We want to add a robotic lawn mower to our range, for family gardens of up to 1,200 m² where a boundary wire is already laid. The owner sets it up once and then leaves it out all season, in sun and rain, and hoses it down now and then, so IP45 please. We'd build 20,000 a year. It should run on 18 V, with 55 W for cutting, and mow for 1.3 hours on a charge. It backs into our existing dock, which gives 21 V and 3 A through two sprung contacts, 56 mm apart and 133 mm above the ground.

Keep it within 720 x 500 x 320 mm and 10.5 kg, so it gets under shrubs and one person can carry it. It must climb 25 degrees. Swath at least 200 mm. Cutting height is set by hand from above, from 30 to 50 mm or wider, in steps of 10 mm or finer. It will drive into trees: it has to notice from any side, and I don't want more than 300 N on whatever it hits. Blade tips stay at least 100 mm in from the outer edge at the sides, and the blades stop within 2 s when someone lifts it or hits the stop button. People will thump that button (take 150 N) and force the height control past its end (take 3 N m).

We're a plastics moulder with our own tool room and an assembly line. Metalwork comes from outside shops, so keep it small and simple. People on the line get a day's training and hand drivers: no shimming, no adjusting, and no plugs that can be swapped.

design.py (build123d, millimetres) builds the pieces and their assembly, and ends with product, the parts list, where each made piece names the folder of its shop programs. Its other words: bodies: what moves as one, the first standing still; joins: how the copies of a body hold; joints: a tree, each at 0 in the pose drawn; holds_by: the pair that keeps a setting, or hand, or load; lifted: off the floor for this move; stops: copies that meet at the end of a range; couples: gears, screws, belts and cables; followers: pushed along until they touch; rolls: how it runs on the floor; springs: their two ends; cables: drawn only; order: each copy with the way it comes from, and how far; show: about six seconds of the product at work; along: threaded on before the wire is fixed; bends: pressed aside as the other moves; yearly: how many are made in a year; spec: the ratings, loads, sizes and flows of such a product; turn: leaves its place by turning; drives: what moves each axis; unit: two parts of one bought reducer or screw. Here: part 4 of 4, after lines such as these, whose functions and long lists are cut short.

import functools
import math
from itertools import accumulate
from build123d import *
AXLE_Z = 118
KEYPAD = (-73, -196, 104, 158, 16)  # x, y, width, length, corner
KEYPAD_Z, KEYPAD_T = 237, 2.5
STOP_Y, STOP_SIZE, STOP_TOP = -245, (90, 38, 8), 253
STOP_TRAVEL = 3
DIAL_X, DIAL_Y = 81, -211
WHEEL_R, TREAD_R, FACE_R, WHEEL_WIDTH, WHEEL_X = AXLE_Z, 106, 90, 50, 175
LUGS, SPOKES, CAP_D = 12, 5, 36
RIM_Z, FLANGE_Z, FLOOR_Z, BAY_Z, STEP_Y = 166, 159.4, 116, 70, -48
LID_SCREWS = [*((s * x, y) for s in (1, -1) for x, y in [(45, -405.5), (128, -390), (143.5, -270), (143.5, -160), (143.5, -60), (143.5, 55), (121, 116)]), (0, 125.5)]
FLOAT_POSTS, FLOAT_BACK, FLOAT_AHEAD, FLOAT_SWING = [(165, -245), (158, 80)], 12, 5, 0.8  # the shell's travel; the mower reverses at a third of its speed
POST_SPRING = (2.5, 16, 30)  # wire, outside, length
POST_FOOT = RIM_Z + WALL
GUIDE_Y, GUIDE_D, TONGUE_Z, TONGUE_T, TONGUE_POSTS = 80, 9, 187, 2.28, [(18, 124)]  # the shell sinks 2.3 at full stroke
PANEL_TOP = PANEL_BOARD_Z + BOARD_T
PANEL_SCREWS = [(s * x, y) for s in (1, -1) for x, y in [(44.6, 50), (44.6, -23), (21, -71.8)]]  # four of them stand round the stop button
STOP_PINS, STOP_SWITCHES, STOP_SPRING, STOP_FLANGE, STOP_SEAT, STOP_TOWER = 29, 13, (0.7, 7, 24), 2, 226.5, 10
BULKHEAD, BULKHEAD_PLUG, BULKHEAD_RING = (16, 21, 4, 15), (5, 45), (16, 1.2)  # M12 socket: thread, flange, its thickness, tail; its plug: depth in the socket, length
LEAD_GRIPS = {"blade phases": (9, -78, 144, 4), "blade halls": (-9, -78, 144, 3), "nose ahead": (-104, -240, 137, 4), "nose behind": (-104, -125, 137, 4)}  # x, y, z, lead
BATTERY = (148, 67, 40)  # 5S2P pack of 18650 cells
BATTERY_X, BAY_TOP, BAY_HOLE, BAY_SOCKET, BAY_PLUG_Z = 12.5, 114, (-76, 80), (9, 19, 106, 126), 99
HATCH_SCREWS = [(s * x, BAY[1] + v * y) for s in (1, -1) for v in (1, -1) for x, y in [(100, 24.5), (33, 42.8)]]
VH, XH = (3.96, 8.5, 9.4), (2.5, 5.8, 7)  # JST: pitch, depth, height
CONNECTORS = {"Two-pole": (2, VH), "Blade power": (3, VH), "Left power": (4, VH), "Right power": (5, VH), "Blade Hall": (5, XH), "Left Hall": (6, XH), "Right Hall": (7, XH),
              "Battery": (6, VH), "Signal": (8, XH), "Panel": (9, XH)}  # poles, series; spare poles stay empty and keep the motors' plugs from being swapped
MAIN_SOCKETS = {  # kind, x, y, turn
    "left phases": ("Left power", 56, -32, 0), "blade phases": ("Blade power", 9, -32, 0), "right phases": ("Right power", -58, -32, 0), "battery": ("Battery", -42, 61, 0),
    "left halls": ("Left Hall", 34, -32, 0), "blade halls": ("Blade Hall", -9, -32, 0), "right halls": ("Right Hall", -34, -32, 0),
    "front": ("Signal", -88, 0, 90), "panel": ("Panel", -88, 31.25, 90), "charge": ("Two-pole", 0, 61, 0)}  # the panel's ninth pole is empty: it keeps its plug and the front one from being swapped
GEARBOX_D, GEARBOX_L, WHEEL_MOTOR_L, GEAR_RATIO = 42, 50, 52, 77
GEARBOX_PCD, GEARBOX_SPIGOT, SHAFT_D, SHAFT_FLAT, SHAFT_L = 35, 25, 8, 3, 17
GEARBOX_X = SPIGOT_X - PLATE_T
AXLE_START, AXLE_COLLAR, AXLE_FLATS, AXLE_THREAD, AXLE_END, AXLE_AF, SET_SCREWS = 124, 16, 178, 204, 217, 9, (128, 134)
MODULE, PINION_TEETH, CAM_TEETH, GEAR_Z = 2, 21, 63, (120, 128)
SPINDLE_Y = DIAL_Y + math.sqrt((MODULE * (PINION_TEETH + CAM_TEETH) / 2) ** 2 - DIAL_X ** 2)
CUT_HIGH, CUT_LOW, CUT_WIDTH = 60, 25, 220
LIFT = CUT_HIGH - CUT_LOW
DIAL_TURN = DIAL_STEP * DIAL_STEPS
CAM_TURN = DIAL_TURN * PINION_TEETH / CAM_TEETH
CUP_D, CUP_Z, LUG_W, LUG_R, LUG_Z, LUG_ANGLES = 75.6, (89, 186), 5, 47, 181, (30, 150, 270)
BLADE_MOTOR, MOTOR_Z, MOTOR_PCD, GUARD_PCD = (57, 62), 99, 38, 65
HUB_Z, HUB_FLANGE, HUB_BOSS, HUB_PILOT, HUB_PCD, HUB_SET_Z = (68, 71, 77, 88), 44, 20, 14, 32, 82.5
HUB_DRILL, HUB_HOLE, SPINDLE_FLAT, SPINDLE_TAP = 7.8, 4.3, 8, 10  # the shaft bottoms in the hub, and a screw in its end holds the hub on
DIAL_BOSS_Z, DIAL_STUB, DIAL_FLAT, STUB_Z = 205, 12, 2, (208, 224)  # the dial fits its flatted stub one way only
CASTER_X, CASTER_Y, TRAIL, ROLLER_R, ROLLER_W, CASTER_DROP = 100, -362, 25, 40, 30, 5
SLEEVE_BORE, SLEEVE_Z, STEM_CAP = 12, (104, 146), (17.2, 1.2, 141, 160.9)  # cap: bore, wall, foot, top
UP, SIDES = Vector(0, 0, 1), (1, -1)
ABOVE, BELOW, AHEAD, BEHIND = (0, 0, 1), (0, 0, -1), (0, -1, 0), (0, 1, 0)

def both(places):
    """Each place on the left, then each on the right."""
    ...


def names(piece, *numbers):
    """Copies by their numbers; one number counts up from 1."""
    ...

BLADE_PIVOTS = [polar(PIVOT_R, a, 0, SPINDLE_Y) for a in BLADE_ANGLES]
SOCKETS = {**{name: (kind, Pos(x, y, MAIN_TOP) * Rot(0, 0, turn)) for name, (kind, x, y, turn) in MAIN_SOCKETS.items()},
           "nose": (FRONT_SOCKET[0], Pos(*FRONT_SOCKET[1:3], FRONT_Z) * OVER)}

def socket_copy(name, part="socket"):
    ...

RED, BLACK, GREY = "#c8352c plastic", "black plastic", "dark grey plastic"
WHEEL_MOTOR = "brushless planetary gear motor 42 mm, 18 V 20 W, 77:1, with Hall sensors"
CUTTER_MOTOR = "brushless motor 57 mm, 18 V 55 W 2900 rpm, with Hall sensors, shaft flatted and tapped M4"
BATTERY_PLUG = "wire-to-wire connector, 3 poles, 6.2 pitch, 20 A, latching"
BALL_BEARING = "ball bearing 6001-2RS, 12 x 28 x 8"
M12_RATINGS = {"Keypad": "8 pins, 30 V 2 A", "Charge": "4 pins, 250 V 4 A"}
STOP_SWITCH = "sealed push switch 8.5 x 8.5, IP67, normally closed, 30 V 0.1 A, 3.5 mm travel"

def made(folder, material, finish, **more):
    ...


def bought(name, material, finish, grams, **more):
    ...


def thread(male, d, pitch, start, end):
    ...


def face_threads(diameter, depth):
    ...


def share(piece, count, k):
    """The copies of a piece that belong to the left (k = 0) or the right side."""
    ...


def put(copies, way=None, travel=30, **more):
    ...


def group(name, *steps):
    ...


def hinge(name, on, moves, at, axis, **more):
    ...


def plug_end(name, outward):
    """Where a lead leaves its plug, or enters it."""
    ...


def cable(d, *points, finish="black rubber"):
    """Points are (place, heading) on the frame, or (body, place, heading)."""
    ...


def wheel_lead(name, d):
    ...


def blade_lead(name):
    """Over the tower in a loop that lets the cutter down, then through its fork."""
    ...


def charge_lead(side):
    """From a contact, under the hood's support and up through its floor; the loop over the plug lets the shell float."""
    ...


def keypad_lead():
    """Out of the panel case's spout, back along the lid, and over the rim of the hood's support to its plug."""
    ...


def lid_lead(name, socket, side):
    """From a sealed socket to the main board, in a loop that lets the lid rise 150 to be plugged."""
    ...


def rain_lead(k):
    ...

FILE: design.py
def battery_leads():
    """From the pack, with slack, to its plug in the bay; and from the bay's socket to the main board."""
    (x, y), z = BAY_HOLE, BAY_PLUG_Z - 13
    return [cable(4, ((BATTERY_X - BATTERY[0] / 2, y - 42, z), (-1, 0, 0)), ((x, y - 28, z), BEHIND), ((x, y - 13, z), BEHIND), ((x, y, BAY_PLUG_Z), ABOVE), finish="red rubber"),
            cable(4, ((x, y, BAY_SOCKET[3]), ABOVE), ((x, y, 156), ABOVE), ((-59, 70.5, 175), (0.87, -0.49, 0)), plug_end("battery", -1), finish="red rubber")]


def drive_steps(k, side, hand):
    out, back, n = (side, 0, 0), (-side, 0, 0), k + 1
    inner, outer = share("Bearing inner", 2, k), share("Bearing outer", 2, k)
    return [
        # both bearings are pressed before the gearbox comes: the first by its inner ring on the axle, then by its outer ring into the housing;
        # the second by both rings, with a stepped anvil under the axle's collar and the housing's flange
        group(f"{hand} axle", put(f"Axle-{n}"), put([inner[0], outer[0]], out, 80)),
        group(f"{hand} housing", put(f"Axle housing-{n}"), put(f"@{hand} axle", back, 100), put([inner[1], outer[1]], out, 70), put(f"Circlip-{n}", out, 60), put(f"Axle seal-{n}", out, 60)),
        group(f"{hand} drive", put([f"{part}-{n}" for part in ("Gearbox", "Gearbox output", "Wheel motor", "Wheel stator", "Wheel rotor")]), put(f"Motor plate-{n}", out), put(share("Gearbox screw", 4, k), out),
              put(f"@{hand} housing", out), put(share("Plate screw", 4, k), back, 120), put(share("Axle set screw", 2, k), ABOVE, 40), put(f"Housing O-ring-{n}", back, 130)),
        put(f"@{hand} drive", out, 135), put(share("Housing screw", 4, k), out),
        group(f"{hand} caster", put(f"Fork-{n}"), put(f"Caster stem-{n}", ABOVE), put(f"Lift magnet-{n}", ABOVE), put(f"Roller-{n}", BELOW, 70), put(f"Roller screw-{n}", (1, 0, 0), 60),
              put(f"Roller washer-{n}", (-1, 0, 0)), put(f"Roller nut-{n}", (-1, 0, 0))),
        put(f"Caster bush-{2 * k + 1}", BELOW), put(f"Caster bush-{2 * k + 2}", ABOVE, 40), put(f"@{hand} caster", BELOW, 70), put(f"Stem clip-{n}", path=[[-16, 0, 0], [0, 0, 20]]),
        put(f"Stem cap-{n}", ABOVE)]


def wheel_steps(k, side, hand):
    out, back, n = (side, 0, 0), (-side, 0, 0), k + 1
    return [group(f"{hand} wheel", put(f"Wheel-{n}"), put(f"Tyre-{n}", out, 70),  # the tyre is moulded on, not pushed on
                  put(f"Wheel face-{n}", out, 40), put(share("Face screw", SPOKES, k), back, 45)),
            put(f"@{hand} wheel", out, 60), put(f"Wheel washer-{n}", out), put(f"Wheel nut-{n}", out), put(f"Wheel cap-{n}", out)]


HANDS = [(0, 1, "left"), (1, -1, "right")]
LABELS = ["Nose label-1", "Noise label-1", "Rating label-1", "Danger label-1"]
LID_PLUGS = ("panel", "charge")
BOARD_OF = {**dict.fromkeys(MAIN_SOCKETS, "Main board-1"), "nose": "Front board-1"}

product = {
    "name": "Robotic lawn mower, 1,200 m2",
    "yearly": 20000,
    "pieces": {
        "Shell": made("shell", "ASA", RED),
        "Bumper": made("bumper", "ASA", BLACK),
        "Rear panel": made("rear_panel", "ASA", BLACK),
        "Tail lens": made("tail_lens", "PC", "#4a4630 plastic"),
        "Comb": made("comb", "PP", BLACK),
        "Plus contact": made("plus_contact", "brass C260", "nickel"),
        "Minus contact": made("minus_contact", "brass C260", "nickel"),
        "Tongue": made("tongue", "stainless steel 304", "stainless steel"),
        "Post socket": made("post_socket", "TPU", "black rubber"),
        "Post spring": made("post_spring", "stainless steel 304", "stainless steel"),
        "Ball stud": made("ball_stud", "stainless steel 303", "stainless steel"),
        "Nose buffer": made("nose_buffer", "TPU", "black rubber"),
        "Deck": made("deck", "ABS", "silver paint"),
        "Hood cover": made("hood_cover", "ABS", "silver paint"),
        "Hood support": made("hood_support", "ASA", BLACK),
        "Keypad": made("keypad", "PP", BLACK),
        "Panel case": made("panel_case", "ABS", BLACK),
        "Key mat": made("key_mat", "silicone", "black rubber"),
        "Window": made("window", "PC", "clear"),
        "Stop button": made("stop_button", "ASA", RED),
        "Stop spring": made("stop_spring", "stainless steel 304", "stainless steel"),
        "Rain block": made("rain_block", "ASA", BLACK),
        "Scale ring": made("scale_ring", "ASA", "#707276 plastic"),
        "Dial": made("dial", "ASA", BLACK),
        "Tub": made("tub", "ABS", BLACK),
        "Lid": made("lid", "ABS", BLACK),
        "Lid seal": made("lid_seal", "foam", "white rubber"),
        "Hatch": made("hatch", "ABS", BLACK),
        "Hatch gasket": made("hatch_gasket", "foam", "black rubber"),
        "Main board": made("main_board", "FR4", "green"),
        "Front board": made("front_board", "FR4", "green"),
        "Panel board": made("panel_board", "FR4", "green"),
        "Motor plate": made("motor_plate", "galvanised steel DX51D", "zinc steel"),
        "Axle housing": made("axle_housing", "PA6-GF30", BLACK),
        "Axle": made("axle", "stainless steel 303", "stainless steel", threads=[thread(True, 8, 1.25, (0, 0, AXLE_THREAD + 2), (0, 0, AXLE_END)), *(thread(False, 4, 0.7, (0, 4, z), (0, 8, z)) for z in SET_SCREWS)]),
        "Wheel": made("wheel", "PP-GF30", BLACK),
        "Tyre": made("tyre", "TPE", "black rubber"),
        "Wheel face": made("wheel_face", "ASA", RED),
        "Wheel cap": made("wheel_cap", "PP", RED),
        "Pinion": made("pinion", "acetal (POM)", "white plastic"),
        "Cam ring": made("cam_ring", "PA6", "white plastic"),
        "Detent leaf": made("detent_leaf", "stainless spring steel 301", "stainless steel", flexible=True),
        "Motor cup": made("motor_cup", "PP-GF30", BLACK),
        "Guard": made("guard", "PP-GF30", BLACK),
        "Hub": made("hub", "aluminium 6061-T6", "aluminium"),
        "Disc": made("disc", "PA6-GF30", BLACK),
        "Blade": made("blade", "stainless steel 420", "stainless steel"),
        "Fork": made("fork", "PA6-GF30", BLACK),
        "Roller": made("roller", "PA6", BLACK),
        "Caster stem": made("caster_stem", "stainless steel 304", "stainless steel"),

        "Gearbox": bought(WHEEL_MOTOR, "steel", "steel", 170, threads=face_threads(GEARBOX_PCD, 8)),
        "Gearbox output": bought(WHEEL_MOTOR, "steel", "steel", 140),
        "Wheel motor": bought(WHEEL_MOTOR, "aluminium", "black paint", 85),
        "Wheel stator": bought(WHEEL_MOTOR, "copper", "copper", 135),
        "Wheel rotor": bought(WHEEL_MOTOR, "steel", "steel", 80),
        "Blade motor": bought(CUTTER_MOTOR, "aluminium", "black paint", 130, threads=face_threads(MOTOR_PCD, 7.5)),
        "Blade stator": bought(CUTTER_MOTOR, "copper", "copper", 260),
        "Blade rotor": bought(CUTTER_MOTOR, "steel", "steel", 150, threads=[thread(False, 4, 0.7, (0, 0, MOTOR_Z - HUB_Z[1]), (0, 0, MOTOR_Z - HUB_Z[1] - SPINDLE_TAP))]),
        "Battery": bought("lithium-ion battery pack 5S2P 18650, 20 V (18 V nominal) 7 Ah, with protection board and thermistor", "lithium cells", "blue plastic", 600),
        "Bay socket": bought(f"{BATTERY_PLUG}, panel-mount socket", "PA6", "white plastic", 4),
        "Bay plug": bought(f"{BATTERY_PLUG}, plug", "PA6", "white plastic", 3),
        "Plus receptacle": bought("flag receptacle for a 6.3 x 0.8 tab, 1 to 2.5 mm2, 16 A", "brass", "tin", 0.9),
        "Minus receptacle": bought("flag receptacle for a 4.8 x 0.8 tab, 0.5 to 1.5 mm2, 10 A", "brass", "tin", 0.7),
        "Rain terminal": bought("insulated eye terminal for an M4 stud, 0.5 to 1.5 mm2", "copper", "tin", 0.6),
        "Battery pad": bought("self-adhesive foam pad 60 x 15 x 3", "foam", "black rubber", 1),
        "Display": bought("graphic LCD module 128 x 64 with blue backlight, 3.3 V 0.1 W", "glass", "#7f9cf0 plastic", 16),
        "Stop switch": bought(STOP_SWITCH, "PBT", BLACK, 0.7),
        "Stop plunger": bought(STOP_SWITCH, "acetal", "white plastic", 0.1),
        **{f"{kind} {part}": bought(f"JST {'VH 10 A' if series == VH else 'XH 3 A'} {part}, {poles} poles", "PA6", "white plastic", 0.3 * poles) for kind, (poles, series) in CONNECTORS.items() for part in ("socket", "plug")},
        **{f"{lead} socket": bought(f"circular panel socket M12 A, {rating}, IP67, with leads", "brass", "nickel", 20,
                                    threads=[thread(True, BULKHEAD[0], 1.5, (0, 0, -BULKHEAD[3]), (0, 0, 0)), thread(False, 12, 1, (0, 0, -BULKHEAD_PLUG[0]), (0, 0, BULKHEAD[2]))]) for lead, rating in M12_RATINGS.items()},
        **{f"{lead} plug": bought(f"circular plug M12 A, {rating}, IP67, moulded on its lead", "PA6", BLACK, 14, threads=[thread(True, 12, 1, (0, 0, 0), (0, 0, 9))]) for lead, rating in M12_RATINGS.items()},
        "Socket nut": bought("panel nut M16 x 1.5, 19 across flats", "brass", "nickel", 2.8, threads=[thread(False, BULKHEAD[0], 1.5, (0, 0, 0), (0, 0, 3))]),
        "Potting": bought("two-part polyurethane potting resin, rubbery, Shore A 80", "polyurethane rubber", "black rubber", 38),
        "Cover grommet": bought("rubber grommet for an 8 mm hole, 8 x 5, 1.5 mm panel", "rubber", "black rubber", 0.5, flexible=True),
        "Bellows": bought("rubber bellows, cuffs 73 and 80, folds 114, 27 to 65 long, EPDM", "rubber EPDM", "black rubber", 35),
        "Bellows tie": bought("cable tie 4.8 x 370, nylon, 220 N", "PA6", BLACK, 2.5, flexible=True),
        "Bearing inner": bought(BALL_BEARING, "bearing steel", "steel", 8),
        "Bearing outer": bought(BALL_BEARING, "bearing steel", "steel", 14),
        "Axle seal": bought("rotary shaft seal 12 x 28 x 7, type A, nbr", "rubber NBR", "black rubber", 7),
        "Spindle seal": bought("rotary shaft seal 8 x 22 x 7, type A, nbr", "rubber NBR", "black rubber", 5.1),
        "Circlip": bought("shaft circlip DIN 471 12 x 1, groove 11.5 x 1.1", "spring steel", "blackened steel", 0.5, flexible=True),
        "Caster bush": bought("flanged plain bush 10 x 12 x 10, flange 18, plastic", "filled pa6 with solid lubricant", GREY, 0.7),
        "Stem cap": bought("round rubber end cap 17 x 20, EPDM", "rubber EPDM", "black rubber", 1.8),
        "Vent membrane": bought("self-adhesive acoustic vent 16, water-repellent polyester mesh, IP67", "PET", "white plastic", 0.05),
        "Panel membrane": bought("self-adhesive acoustic vent 10, water-repellent polyester mesh, IP67", "PET", "white plastic", 0.02),
        "Guide washer": bought("large or penny washer M4, 16 x 1.2, zinc steel", "mild steel", "zinc steel", 1.8),
        "Roller screw": bought("shoulder screw 8 x 40, M6, ISO 7379, stainless", "stainless steel", "stainless steel", 23, threads=[thread(True, 6, 1, (0, 0, -40), (0, 0, -51))]),
        "Blade screw": bought("mower blade screw M4 x 8, shoulder 5 x 1, hardened, zinc flake, with locking patch", "alloy steel 10.9", "zinc steel", 1.9, threads=[thread(True, 4, 0.7, (0, 0, 0), (0, 0, -7))]),
        "Rain stud": {"bought": "ISO7380 M4x14", "material": "stainless steel", "finish": "stainless steel"},
        "Nose label": bought("self-adhesive vinyl label", "vinyl", "#e3dc2a plastic", 1.5),
        "Noise label": bought("self-adhesive vinyl label, square", "vinyl", "#e3dc2a plastic", 0.7),
        "Rating label": bought("self-adhesive vinyl label, white", "vinyl", "white plastic", 1),
        "Danger label": bought("self-adhesive vinyl label, pointed", "vinyl", "#e3dc2a plastic", 0.8),
        **{name: {"bought": standard} for standard, pieces in {
            "TAPPING 4.2x19": ["Lid screw"],
            "TAPPING 4.2x16": ["Hatch screw", "Deck screw", "Support screw", "Buffer screw"],
            "TAPPING 4.2x13": ["Housing screw", "Bumper screw", "Rear screw", "Tongue screw", "Guide screw"],
            "TAPPING 2.9x13": ["Plate screw", "Face screw"],
            "TAPPING 2.9x9.5": ["Main board screw", "Front board screw", "Panel screw", "Comb screw", "Contact screw", "Leaf screw", "Guard screw"],
            # these five kinds are bought with a thread-locking patch
            "ISO4762 M4x10": ["Gearbox screw", "Hub screw"], "ISO4762 M4x16": ["Motor screw"], "ISO7380 M4x8": ["Disc screw"], "ISO4026 M4x5": ["Axle set screw"], "ISO4026 M4x6": ["Hub set screw"],
            "ISO10511 M4": ["Rain nut"], "ISO7040 M8": ["Wheel nut"], "ISO7040 M6": ["Roller nut"],
            "ISO7089 M8": ["Wheel washer"], "ISO7089 M6": ["Roller washer"], "DIN6799 8": ["Stem clip"], "INSERT M4x8": ["Blade insert"],
            "ORING 61.5x2": ["Housing O-ring"], "ORING 14x2": ["Dial O-ring"], "ORING 4.5x1.2": ["Motor O-ring"], "ORING 16x1.2": ["Socket O-ring"],
            "MAGNET 6x3": ["Lift magnet"], "MAGNET 10x10": ["Bump magnet"]}.items() for name in pieces},
    },
    "bodies": {
        "frame": ["Tub-1"],
        "shell": ["Shell-1", "Bumper-1", "Rear panel-1", "Tail lens-1", "Comb-1", "Tongue-1", "Bump magnet-1", *LABELS, *names("Bumper screw", 6), *names("Rear screw", 4), *names("Comb screw", 6),
                  "Plus contact-1", "Minus contact-1", "Plus receptacle-1", "Minus receptacle-1", *names("Contact screw", 4), *names("Tongue screw", 2), *names("Ball stud", 4), *names("Post socket", 4)],
        **{f"{hand} wheel": [*(f"{part}-{k + 1}" for part in ("Gearbox output", "Axle", "Circlip", "Wheel", "Tyre", "Wheel face", "Wheel washer", "Wheel nut", "Wheel cap")),
                             *share("Axle set screw", 2, k), *share("Bearing inner", 2, k), *share("Face screw", SPOKES, k)] for k, _, hand in HANDS},
        **{f"{hand} rotor": [f"Wheel rotor-{k + 1}"] for k, _, hand in HANDS},
        **{f"{hand} caster": [f"{part}-{k + 1}" for part in ("Fork", "Caster stem", "Stem clip", "Lift magnet", "Roller screw", "Roller washer", "Roller nut")] for k, _, hand in HANDS},
        **{f"{hand} roller": [f"Roller-{k + 1}"] for k, _, hand in HANDS},
        "dial": ["Dial-1", "Pinion-1"],
        "cam": ["Cam ring-1"],
        "cutter": ["Motor cup-1", "Blade motor-1", "Blade stator-1", "Spindle seal-1", "Guard-1", *names("Motor screw", 4), *names("Motor O-ring", 4), *names("Guard screw", 4)],
        "disc": ["Blade rotor-1", "Hub-1", "Hub set screw-1", "Hub screw-1", "Disc-1", *names("Disc screw", 3), *names("Blade insert", 3), *names("Blade screw", 3)],
        **{f"blade {n}": [f"Blade-{n}"] for n in (1, 2, 3)},
        "stop button": ["Stop button-1"],
        **{f"{hand} plunger": [f"Stop plunger-{k + 1}"] for k, _, hand in HANDS},
    },
    "joins": [
        ["Tail lens-1", "Rear panel-1", "glue"], ["Scale ring-1", "Deck-1", "glue"], ["Bump magnet-1", "Shell-1", "glue"], ["Battery pad-1", "Battery-1", "glue"], ["Hatch gasket-1", "Hatch-1", "glue"],
        ["Window-1", "Panel board-1", "glue"], *(["Potting-1", part, "glue"] for part in ("Panel board-1", "Panel case-1", "Window-1")), ["Vent membrane-1", "Lid-1", "glue"], *([label, "Bumper-1", "glue"] for label in LABELS),
        ["Panel membrane-1", "Window-1", "glue"],
        *([socket, "Shell-1", "press"] for socket in names("Post socket", 4)), *([socket, "Deck-1", "press"] for socket in names("Post socket", 5, 6)),
        *([stud, socket, "snap"] for stud, socket in zip(names("Ball stud", 6), names("Post socket", 6))), *([stud, "Lid-1", "press"] for stud in names("Ball stud", 5, 6)),
        *([socket_copy(name), board, "solder"] for name, board in BOARD_OF.items()),
        *([socket_copy(name, "plug"), socket_copy(name), "press"] for name in SOCKETS), ["Bay plug-1", "Bay socket-1", "press"],  # each plug also latches
        ["Bay socket-1", "Tub-1", "snap"], ["Bellows tie-1", "Bellows-1", "clamp"], ["Bellows-1", "Tub-1", "clamp"],
        *([part, "Panel board-1", "solder"] for part in ("Display-1", *names("Stop switch", 2))),
        *(join for grommet in names("Cover grommet", 4) for join in ([grommet, "Deck-1", "snap"], ["Hood cover-1", grommet, "press"])),
        ["Spindle seal-1", "Motor cup-1", "press"],
        *([insert, "Disc-1", "press"] for insert in names("Blade insert", 3)),  # knurled, and melted in
        *([bush, "Tub-1", "press"] for bush in names("Caster bush", 4)), *([cap, "Tub-1", "press"] for cap in names("Stem cap", 2)),
        *([f"{a}-{n}", f"{b}-{n}", how] for n in (1, 2) for a, b, how in (("Tyre", "Wheel", "overmould"), ("Wheel cap", "Wheel face", "snap"), ("Axle seal", "Axle housing", "press"), ("Caster stem", "Fork", "press"),
                                                                            ("Lift magnet", "Caster stem", "glue"))),
        *([f"{pole} receptacle-1", f"{pole} contact-1", "press"] for pole in ("Plus", "Minus")),
        # the inner rings are a push fit, held between the axle's collar and its circlip
        *([ring, f"{seat}-{k + 1}", "press"] for k in (0, 1) for part, seat in (("Bearing inner", "Axle"), ("Bearing outer", "Axle housing")) for ring in share(part, 2, k)),
    ],
    "joints": [
        *(hinge(f"{hand} wheel", "frame", f"{hand} wheel", (side * WHEEL_X, 0, AXLE_Z), (1, 0, 0)) for _, side, hand in HANDS),
        *(hinge(f"{hand} rotor", "frame", f"{hand} rotor", (side * (GEARBOX_X - GEARBOX_L), 0, AXLE_Z), (1, 0, 0)) for _, side, hand in HANDS),
        *({"name": f"{hand} caster", "type": "turn-slide", "on": "frame", "moves": f"{hand} caster", "at": [side * CASTER_X, CASTER_Y, SLEEVE_Z[0]], "axis": [0, 0, 1],
           "range": {"slide": [-CASTER_DROP, 0]}, "holds_by": "load", "lifted": True} for _, side, hand in HANDS),
        *(hinge(f"{hand} roller", f"{hand} caster", f"{hand} roller", (side * CASTER_X, CASTER_Y + TRAIL, ROLLER_R), (1, 0, 0)) for _, side, hand in HANDS),
        hinge("dial", "frame", "dial", (DIAL_X, DIAL_Y, DIAL_BOSS_Z), ABOVE, range=[0, DIAL_TURN], holds_by=["Detent leaf-1", "Pinion-1"]),
        hinge("cam", "frame", "cam", (0, SPINDLE_Y, GEAR_Z[0]), ABOVE, range=[-CAM_TURN, 0]),
        {"name": "height", "type": "slide", "on": "frame", "moves": "cutter", "at": [0, SPINDLE_Y, CUP_Z[1]], "axis": [0, 0, 1], "range": [-LIFT, 0]},
        hinge("disc", "cutter", "disc", (0, SPINDLE_Y, MOTOR_Z), ABOVE),  # it runs clockwise from above, which tightens the hub's screw
        *(hinge(f"blade {k + 1}", "disc", f"blade {k + 1}", (x, y, CUT_HIGH), ABOVE, holds_by="load") for k, (x, y) in enumerate(BLADE_PIVOTS)),
        {"name": "float", "type": "turn-slide", "on": "frame", "moves": "shell", "at": [0, GUIDE_Y, TONGUE_Z], "axis": [0, 1, 0], "about": [0, 0, 1],
         "range": {"slide": [-FLOAT_AHEAD, FLOAT_BACK], "turn": [-FLOAT_SWING, FLOAT_SWING]}},
        {"name": "stop", "type": "slide", "on": "frame", "moves": "stop button", "at": [KEYPAD[0], STOP_Y, KEYPAD_Z], "axis": [0, 0, -1], "range": [0, STOP_TRAVEL]},
        *({"name": f"{hand} switch", "type": "slide", "on": "frame", "moves": f"{hand} plunger", "at": [KEYPAD[0] + side * STOP_SWITCHES, STOP_Y, PANEL_TOP], "axis": [0, 0, -1], "range": [0, STOP_TRAVEL]} for _, side, hand in HANDS),
    ],
    "stops": [
        *({"joint": "dial", "at": at, "between": ["Pinion-1", "Tub-1"]} for at in (0, DIAL_TURN)),
        {"joint": "float.slide", "at": -FLOAT_AHEAD, "between": ["Tongue-1", "Lid-1"]}, {"joint": "float.slide", "at": FLOAT_BACK, "between": ["Shell-1", "Lid-1"]},
        *({"joint": "float.turn", "at": side * FLOAT_SWING, "between": ["Shell-1", "Lid-1"]} for side in SIDES),
        {"joint": "stop", "at": 0, "between": ["Stop button-1", "Keypad-1"]}, {"joint": "stop", "at": STOP_TRAVEL, "between": ["Stop button-1", "Deck-1"]},
        *({"joint": f"{hand} caster.slide", "at": 0, "between": [f"Caster stem-{k + 1}", f"Caster bush-{2 * k + 1}"]} for k, _, hand in HANDS),
        *({"joint": f"{hand} caster.slide", "at": -CASTER_DROP, "between": [f"Stem clip-{k + 1}", f"Caster bush-{2 * k + 2}"]} for k, _, hand in HANDS),
    ],
    "couples": [
        *({"follows": f"{hand} rotor", "drive": f"{hand} wheel", "ratio": GEAR_RATIO, "between": [f"Wheel rotor-{k + 1}", f"Gearbox output-{k + 1}"], "unit": True} for k, _, hand in HANDS),
        {"follows": "cam", "drive": "dial", "ratio": -PINION_TEETH / CAM_TEETH, "between": ["Cam ring-1", "Pinion-1"]},
    ],
    "followers": [{"joint": "height", "between": ["Motor cup-1", "Cam ring-1"], "toward": -1},
                  *({"joint": f"{hand} switch", "between": [f"Stop plunger-{k + 1}", "Stop button-1"], "toward": -1} for k, _, hand in HANDS)],
    "bends": [["Detent leaf-1", "Pinion-1"], *([buffer, "Bumper-1"] for buffer in names("Nose buffer", 2))],
    "springs": [
        # the post springs work by bending sideways: 7 N/mm together, 18 N for the 2.5 mm that signal a bump
        *({"copy": f"Post spring-{k + 1}", "from": ["frame", [x, y, POST_FOOT]], "to": ["shell", [x, y, POST_FOOT + POST_SPRING[2]]]} for k, (x, y) in enumerate(both(FLOAT_POSTS))),
        *({"copy": f"Stop spring-{k + 1}", "from": ["frame", [KEYPAD[0] + side * STOP_PINS, STOP_Y, STOP_SEAT]], "to": ["stop button", [KEYPAD[0] + side * STOP_PINS, STOP_Y, STOP_SEAT + STOP_SPRING[2]]]} for k, side, _ in HANDS),
        {"copy": "Bellows-1", "from": ["frame", [0, SPINDLE_Y, FLOOR_Z]], "to": ["cutter", [0, SPINDLE_Y, CUP_Z[0]]]},  # a boot that stretches with the cutter, no spring
    ],
    "drives": [
        *({"joint": f"{hand} wheel", "by": [f"Wheel stator-{k + 1}", f"Wheel rotor-{k + 1}"], "rated": 3, "peak": 7, "speed": 240} for k, _, hand in HANDS),
        {"joint": "disc", "by": ["Blade stator-1", "Blade rotor-1"], "rated": 0.18, "peak": 0.25, "speed": 17400},
    ],
    "rolls": {"along": [0, -1, 0], "wheels": [[f"{hand} {kind}", f"{part}-{k + 1}"] for kind, part in (("wheel", "Tyre"), ("roller", "Roller")) for k, _, hand in HANDS]},

    # Electrics
    # 18 V rail (21 V full): battery, through its plug in the bay, two pins a pole on the main board, a 15 A fuse and the main transistor; 4.5 A mowing at full cutting power, 11.3 A at most.
    # The middle key turns the main transistor on, and it holds itself on until the controller releases it, when that key is held down or the pack is low. Off, all is dead and nothing drains the pack.
    # So the stop button's latch, fed from this rail, keeps its power if the controller dies.
    # Charging, 21 V 3 A from the dock's charger: the two contacts in the rear port, the sealed charge plug, a 5 A fuse, two transistors back to back and a shunt.
    # The controller turns these on only while the pack's thermistor reads 0 to 45 C, and off when the current has fallen to 0.2 A. The pack also has its own protection.
    # 5 V rail, 0.8 A: step-down converter on the main board, fed by a diode each from the 18 V rail and from the dock; Hall sensors of the motors, comparators.
    # 3.3 V rail, 0.6 A: regulator on the main board; controller, tilt sensor, radio with its printed antenna (0.35 A peak), front board and panel board.
    # Each wheel motor (1.5 A, 3 A peak) and the blade motor (3.5 A, 5 A peak): a three-phase bridge on the main board by its phases lead; its Hall sensors by its halls lead.
    # A comparator on each bridge's shunt chops its low sides at that peak, without the controller.
    # Boundary coils, both lift sensors and the left and right bump sensors: front board, by the nose lead to the controller. Their sum shows a bump ahead or behind, their difference one from the side.
    # Keys, display with its switched backlight, and rain studs: the potted panel board, by the keypad lead and its sealed plug to the controller.
    # Stop button: two normally closed switches, each on a wire of its own in the keypad lead; either one, open, sets a latch on the main board.
    # Without the controller, the latch shuts off the high sides of all three bridges, then turns on the blade bridge's low sides, which short that motor's windings.
    # The controller reads both, brakes the wheels electrically, and stays stopped until a key starts it again, when it clears the latch, or for good if the two disagree.
    "cables": [
        *(wheel_lead(f"{hand} {kind}", d) for *_, hand in HANDS for kind, d in (("phases", 4), ("halls", 3))),
        blade_lead("blade phases"), blade_lead("blade halls"), *battery_leads(),
        cable(4, plug_end("nose", 1), ((-40, -341, 137), (-0.67, 0.74, 0)), ((-104, -255, 137), BEHIND), *((LEAD_GRIPS[f"nose {end}"][:3], BEHIND) for end in ("ahead", "behind")), ((-104, -110, 137), BEHIND),
              ((-96, -40, 170), BEHIND), ((-89, -14, 170), BEHIND), plug_end("front", -1)),
        lid_lead("keypad", "panel", -1), lid_lead("charge", "charge", 1), keypad_lead(),
        *(charge_lead(side) for side in SIDES), rain_lead(0), rain_lead(1),
    ],
    "order": [
        put("Tub-1"), put("Bay socket-1", ABOVE, 60), put("Cam ring-1", ABOVE, 80), put("Pinion-1", ABOVE, 60), put("Detent leaf-1", ABOVE, 50), put(names("Leaf screw", 2), ABOVE, 50),
        group("cutter", put("Motor cup-1"), put("Spindle seal-1", ABOVE, 100), put(names("Motor O-ring", 4), ABOVE, 100), put(["Blade motor-1", "Blade stator-1", "Blade rotor-1"], ABOVE, 120), put(names("Motor screw", 4), BELOW),
              put("Hub-1", BELOW), put("Hub screw-1", BELOW), put("Hub set screw-1", AHEAD)),
        put("@cutter", ABOVE, 125),
        *(step for hand in HANDS for step in drive_steps(*hand)),
        group("main board", put("Main board-1"), put([socket_copy(name) for name in MAIN_SOCKETS], ABOVE)),
        put("@main board", ABOVE, 40), put(names("Main board screw", 4), ABOVE, 40), put([socket_copy(name, "plug") for name in MAIN_SOCKETS if name not in LID_PLUGS], ABOVE),
        group("front board", put("Front board-1"), put(socket_copy("nose"), BELOW), put(socket_copy("nose", "plug"), BELOW)),
        put("@front board", ABOVE), put(names("Front board screw", 2), ABOVE), put("Lid seal-1", ABOVE),
        # the tub is closed by its bare lid, which is held over it while its two leads are plugged in
        group("lid", put("Lid-1"), put("Vent membrane-1", ABOVE), put(names("Socket O-ring", 2), ABOVE), put(["Keypad socket-1", "Charge socket-1"], ABOVE), put(names("Socket nut", 2), BELOW),
              put(names("Ball stud", 5, 6), ABOVE)),
        put([socket_copy(name, "plug") for name in LID_PLUGS], ABOVE), put("@lid", ABOVE, 70), put(names("Lid screw", len(LID_SCREWS)), BELOW), put("Dial O-ring-1", ABOVE),
        put(names("Nose buffer", 2), BELOW), put(names("Buffer screw", 2), BELOW),
        # each spring is wound on its spigot and each stud into its spring; then the shell is snapped on the balls
        *(put(f"{piece}-{k + 1}", ABOVE, 10, lead=POST_SPRING[0], at=[x, y, POST_FOOT]) for piece in ("Post spring", "Ball stud") for k, (x, y) in enumerate(both(FLOAT_POSTS))),
        group("rear", put("Rear panel-1"), put("Tail lens-1", BEHIND), put("Comb-1", path=[[0, -5, 0], [0, 0, -30]]), put(names("Comb screw", 6), AHEAD), put(["Plus contact-1", "Minus contact-1"], BEHIND),
              put(names("Contact screw", 4), BEHIND), put(["Plus receptacle-1", "Minus receptacle-1"], AHEAD)),
        group("shell", put("Shell-1"), put(names("Post socket", 4), BELOW), put("Bump magnet-1", BELOW), put("Tongue-1", BELOW), put(names("Tongue screw", 2), BELOW),
              put("@rear", BELOW, 60), put(names("Rear screw", 4), BELOW), put("Bumper-1", BELOW, 60), put(names("Bumper screw", 6), BELOW, 50),
              put(LABELS[0], AHEAD), put(LABELS[1], (1, -1, 0)), put(LABELS[2], (1, 0, 0)), put(LABELS[3], (-1, 0, 0))),
        put("@shell", ABOVE, 200), put("Guide washer-1", ABOVE), put("Guide screw-1", ABOVE), put("Charge plug-1", ABOVE),
        put("Hood support-1", ABOVE, 80), put(names("Support screw", 4), ABOVE, 80),
        group("panel board", put("Panel board-1"), put("Display-1", ABOVE), *(put([f"Stop switch-{n}", f"Stop plunger-{n}"], ABOVE) for n in (1, 2)), put("Window-1", ABOVE), put("Panel membrane-1", ABOVE)),
        group("panel", put("Panel case-1"), put("@panel board", ABOVE), put("Potting-1", in_place="poured"), put("Key mat-1", ABOVE)),
        group("keypad", put("Keypad-1"), put("Stop button-1", BELOW, 45)),
        group("deck", put("Deck-1"), put("@keypad", ABOVE), put(names("Stop spring", 2), BELOW, 45), put("@panel", BELOW), put(names("Panel screw", len(PANEL_SCREWS)), BELOW),
              put("Rain block-1", ABOVE), put(names("Rain stud", 2), ABOVE), put(names("Rain terminal", 2), BELOW), put(names("Rain nut", 2), BELOW),
              put(names("Post socket", 5, 6), BELOW), put(names("Cover grommet", 4), ABOVE)),
        put("@deck", ABOVE, 80), put(names("Deck screw", 4), ABOVE), put("Keypad plug-1", ABOVE, 100), put("Hood cover-1", ABOVE), put("Dial-1", ABOVE, 40), put("Scale ring-1", ABOVE),
        put("Bellows-1", BELOW, 60), put("Bellows tie-1", in_place="tied"), put("Guard-1", BELOW, 50), put(names("Guard screw", 4), BELOW, 50),
        group("disc", put("Disc-1"), put(names("Blade insert", 3), BELOW), put(names("Blade", 3), BELOW), put(names("Blade screw", 3), BELOW)),
        put("@disc", BELOW), put(names("Disc screw", 3), BELOW),
        *(step for hand in HANDS for step in wheel_steps(*hand)),
        put("Bay plug-1", BELOW, 60), group("battery", put("Battery-1"), put("Battery pad-1", ABOVE)), put("@battery", BELOW, 60),
        group("hatch", put("Hatch-1"), put("Hatch gasket-1", ABOVE)), put("@hatch", BELOW), put(names("Hatch screw", len(HATCH_SCREWS)), BELOW),
    ],
    "show": [
        {"move": {"dial": 160}, "seconds": 1},
        {"move": {"roll": 500, "disc": -2160}, "seconds": 2, "steady": True},
        {"move": {"float.slide": FLOAT_BACK - 1, "disc": -2520}, "seconds": 0.3, "steady": True},
        {"move": {"roll": 250, "float.slide": 0, "disc": -3600, "left caster.turn": 180, "right caster.turn": 180}, "seconds": 1.2, "steady": True},
        {"move": {"stop": STOP_TRAVEL, "disc": -3780}, "seconds": 0.5},
        {"move": {"stop": 0, "dial": 0}, "seconds": 1},
    ],
    "spec": {"size": [640, 450, 282], "grams": 8700, "volts": 18, "watts": 55, "run_hours": 1.3,
             "loads": [{"joint": "dial", "newton_metres": 3}, {"on": "Stop button-1", "newtons": 150, "way": list(BELOW), "at": [KEYPAD[0], STOP_Y, STOP_TOP]}],
             "ip": 45},
}
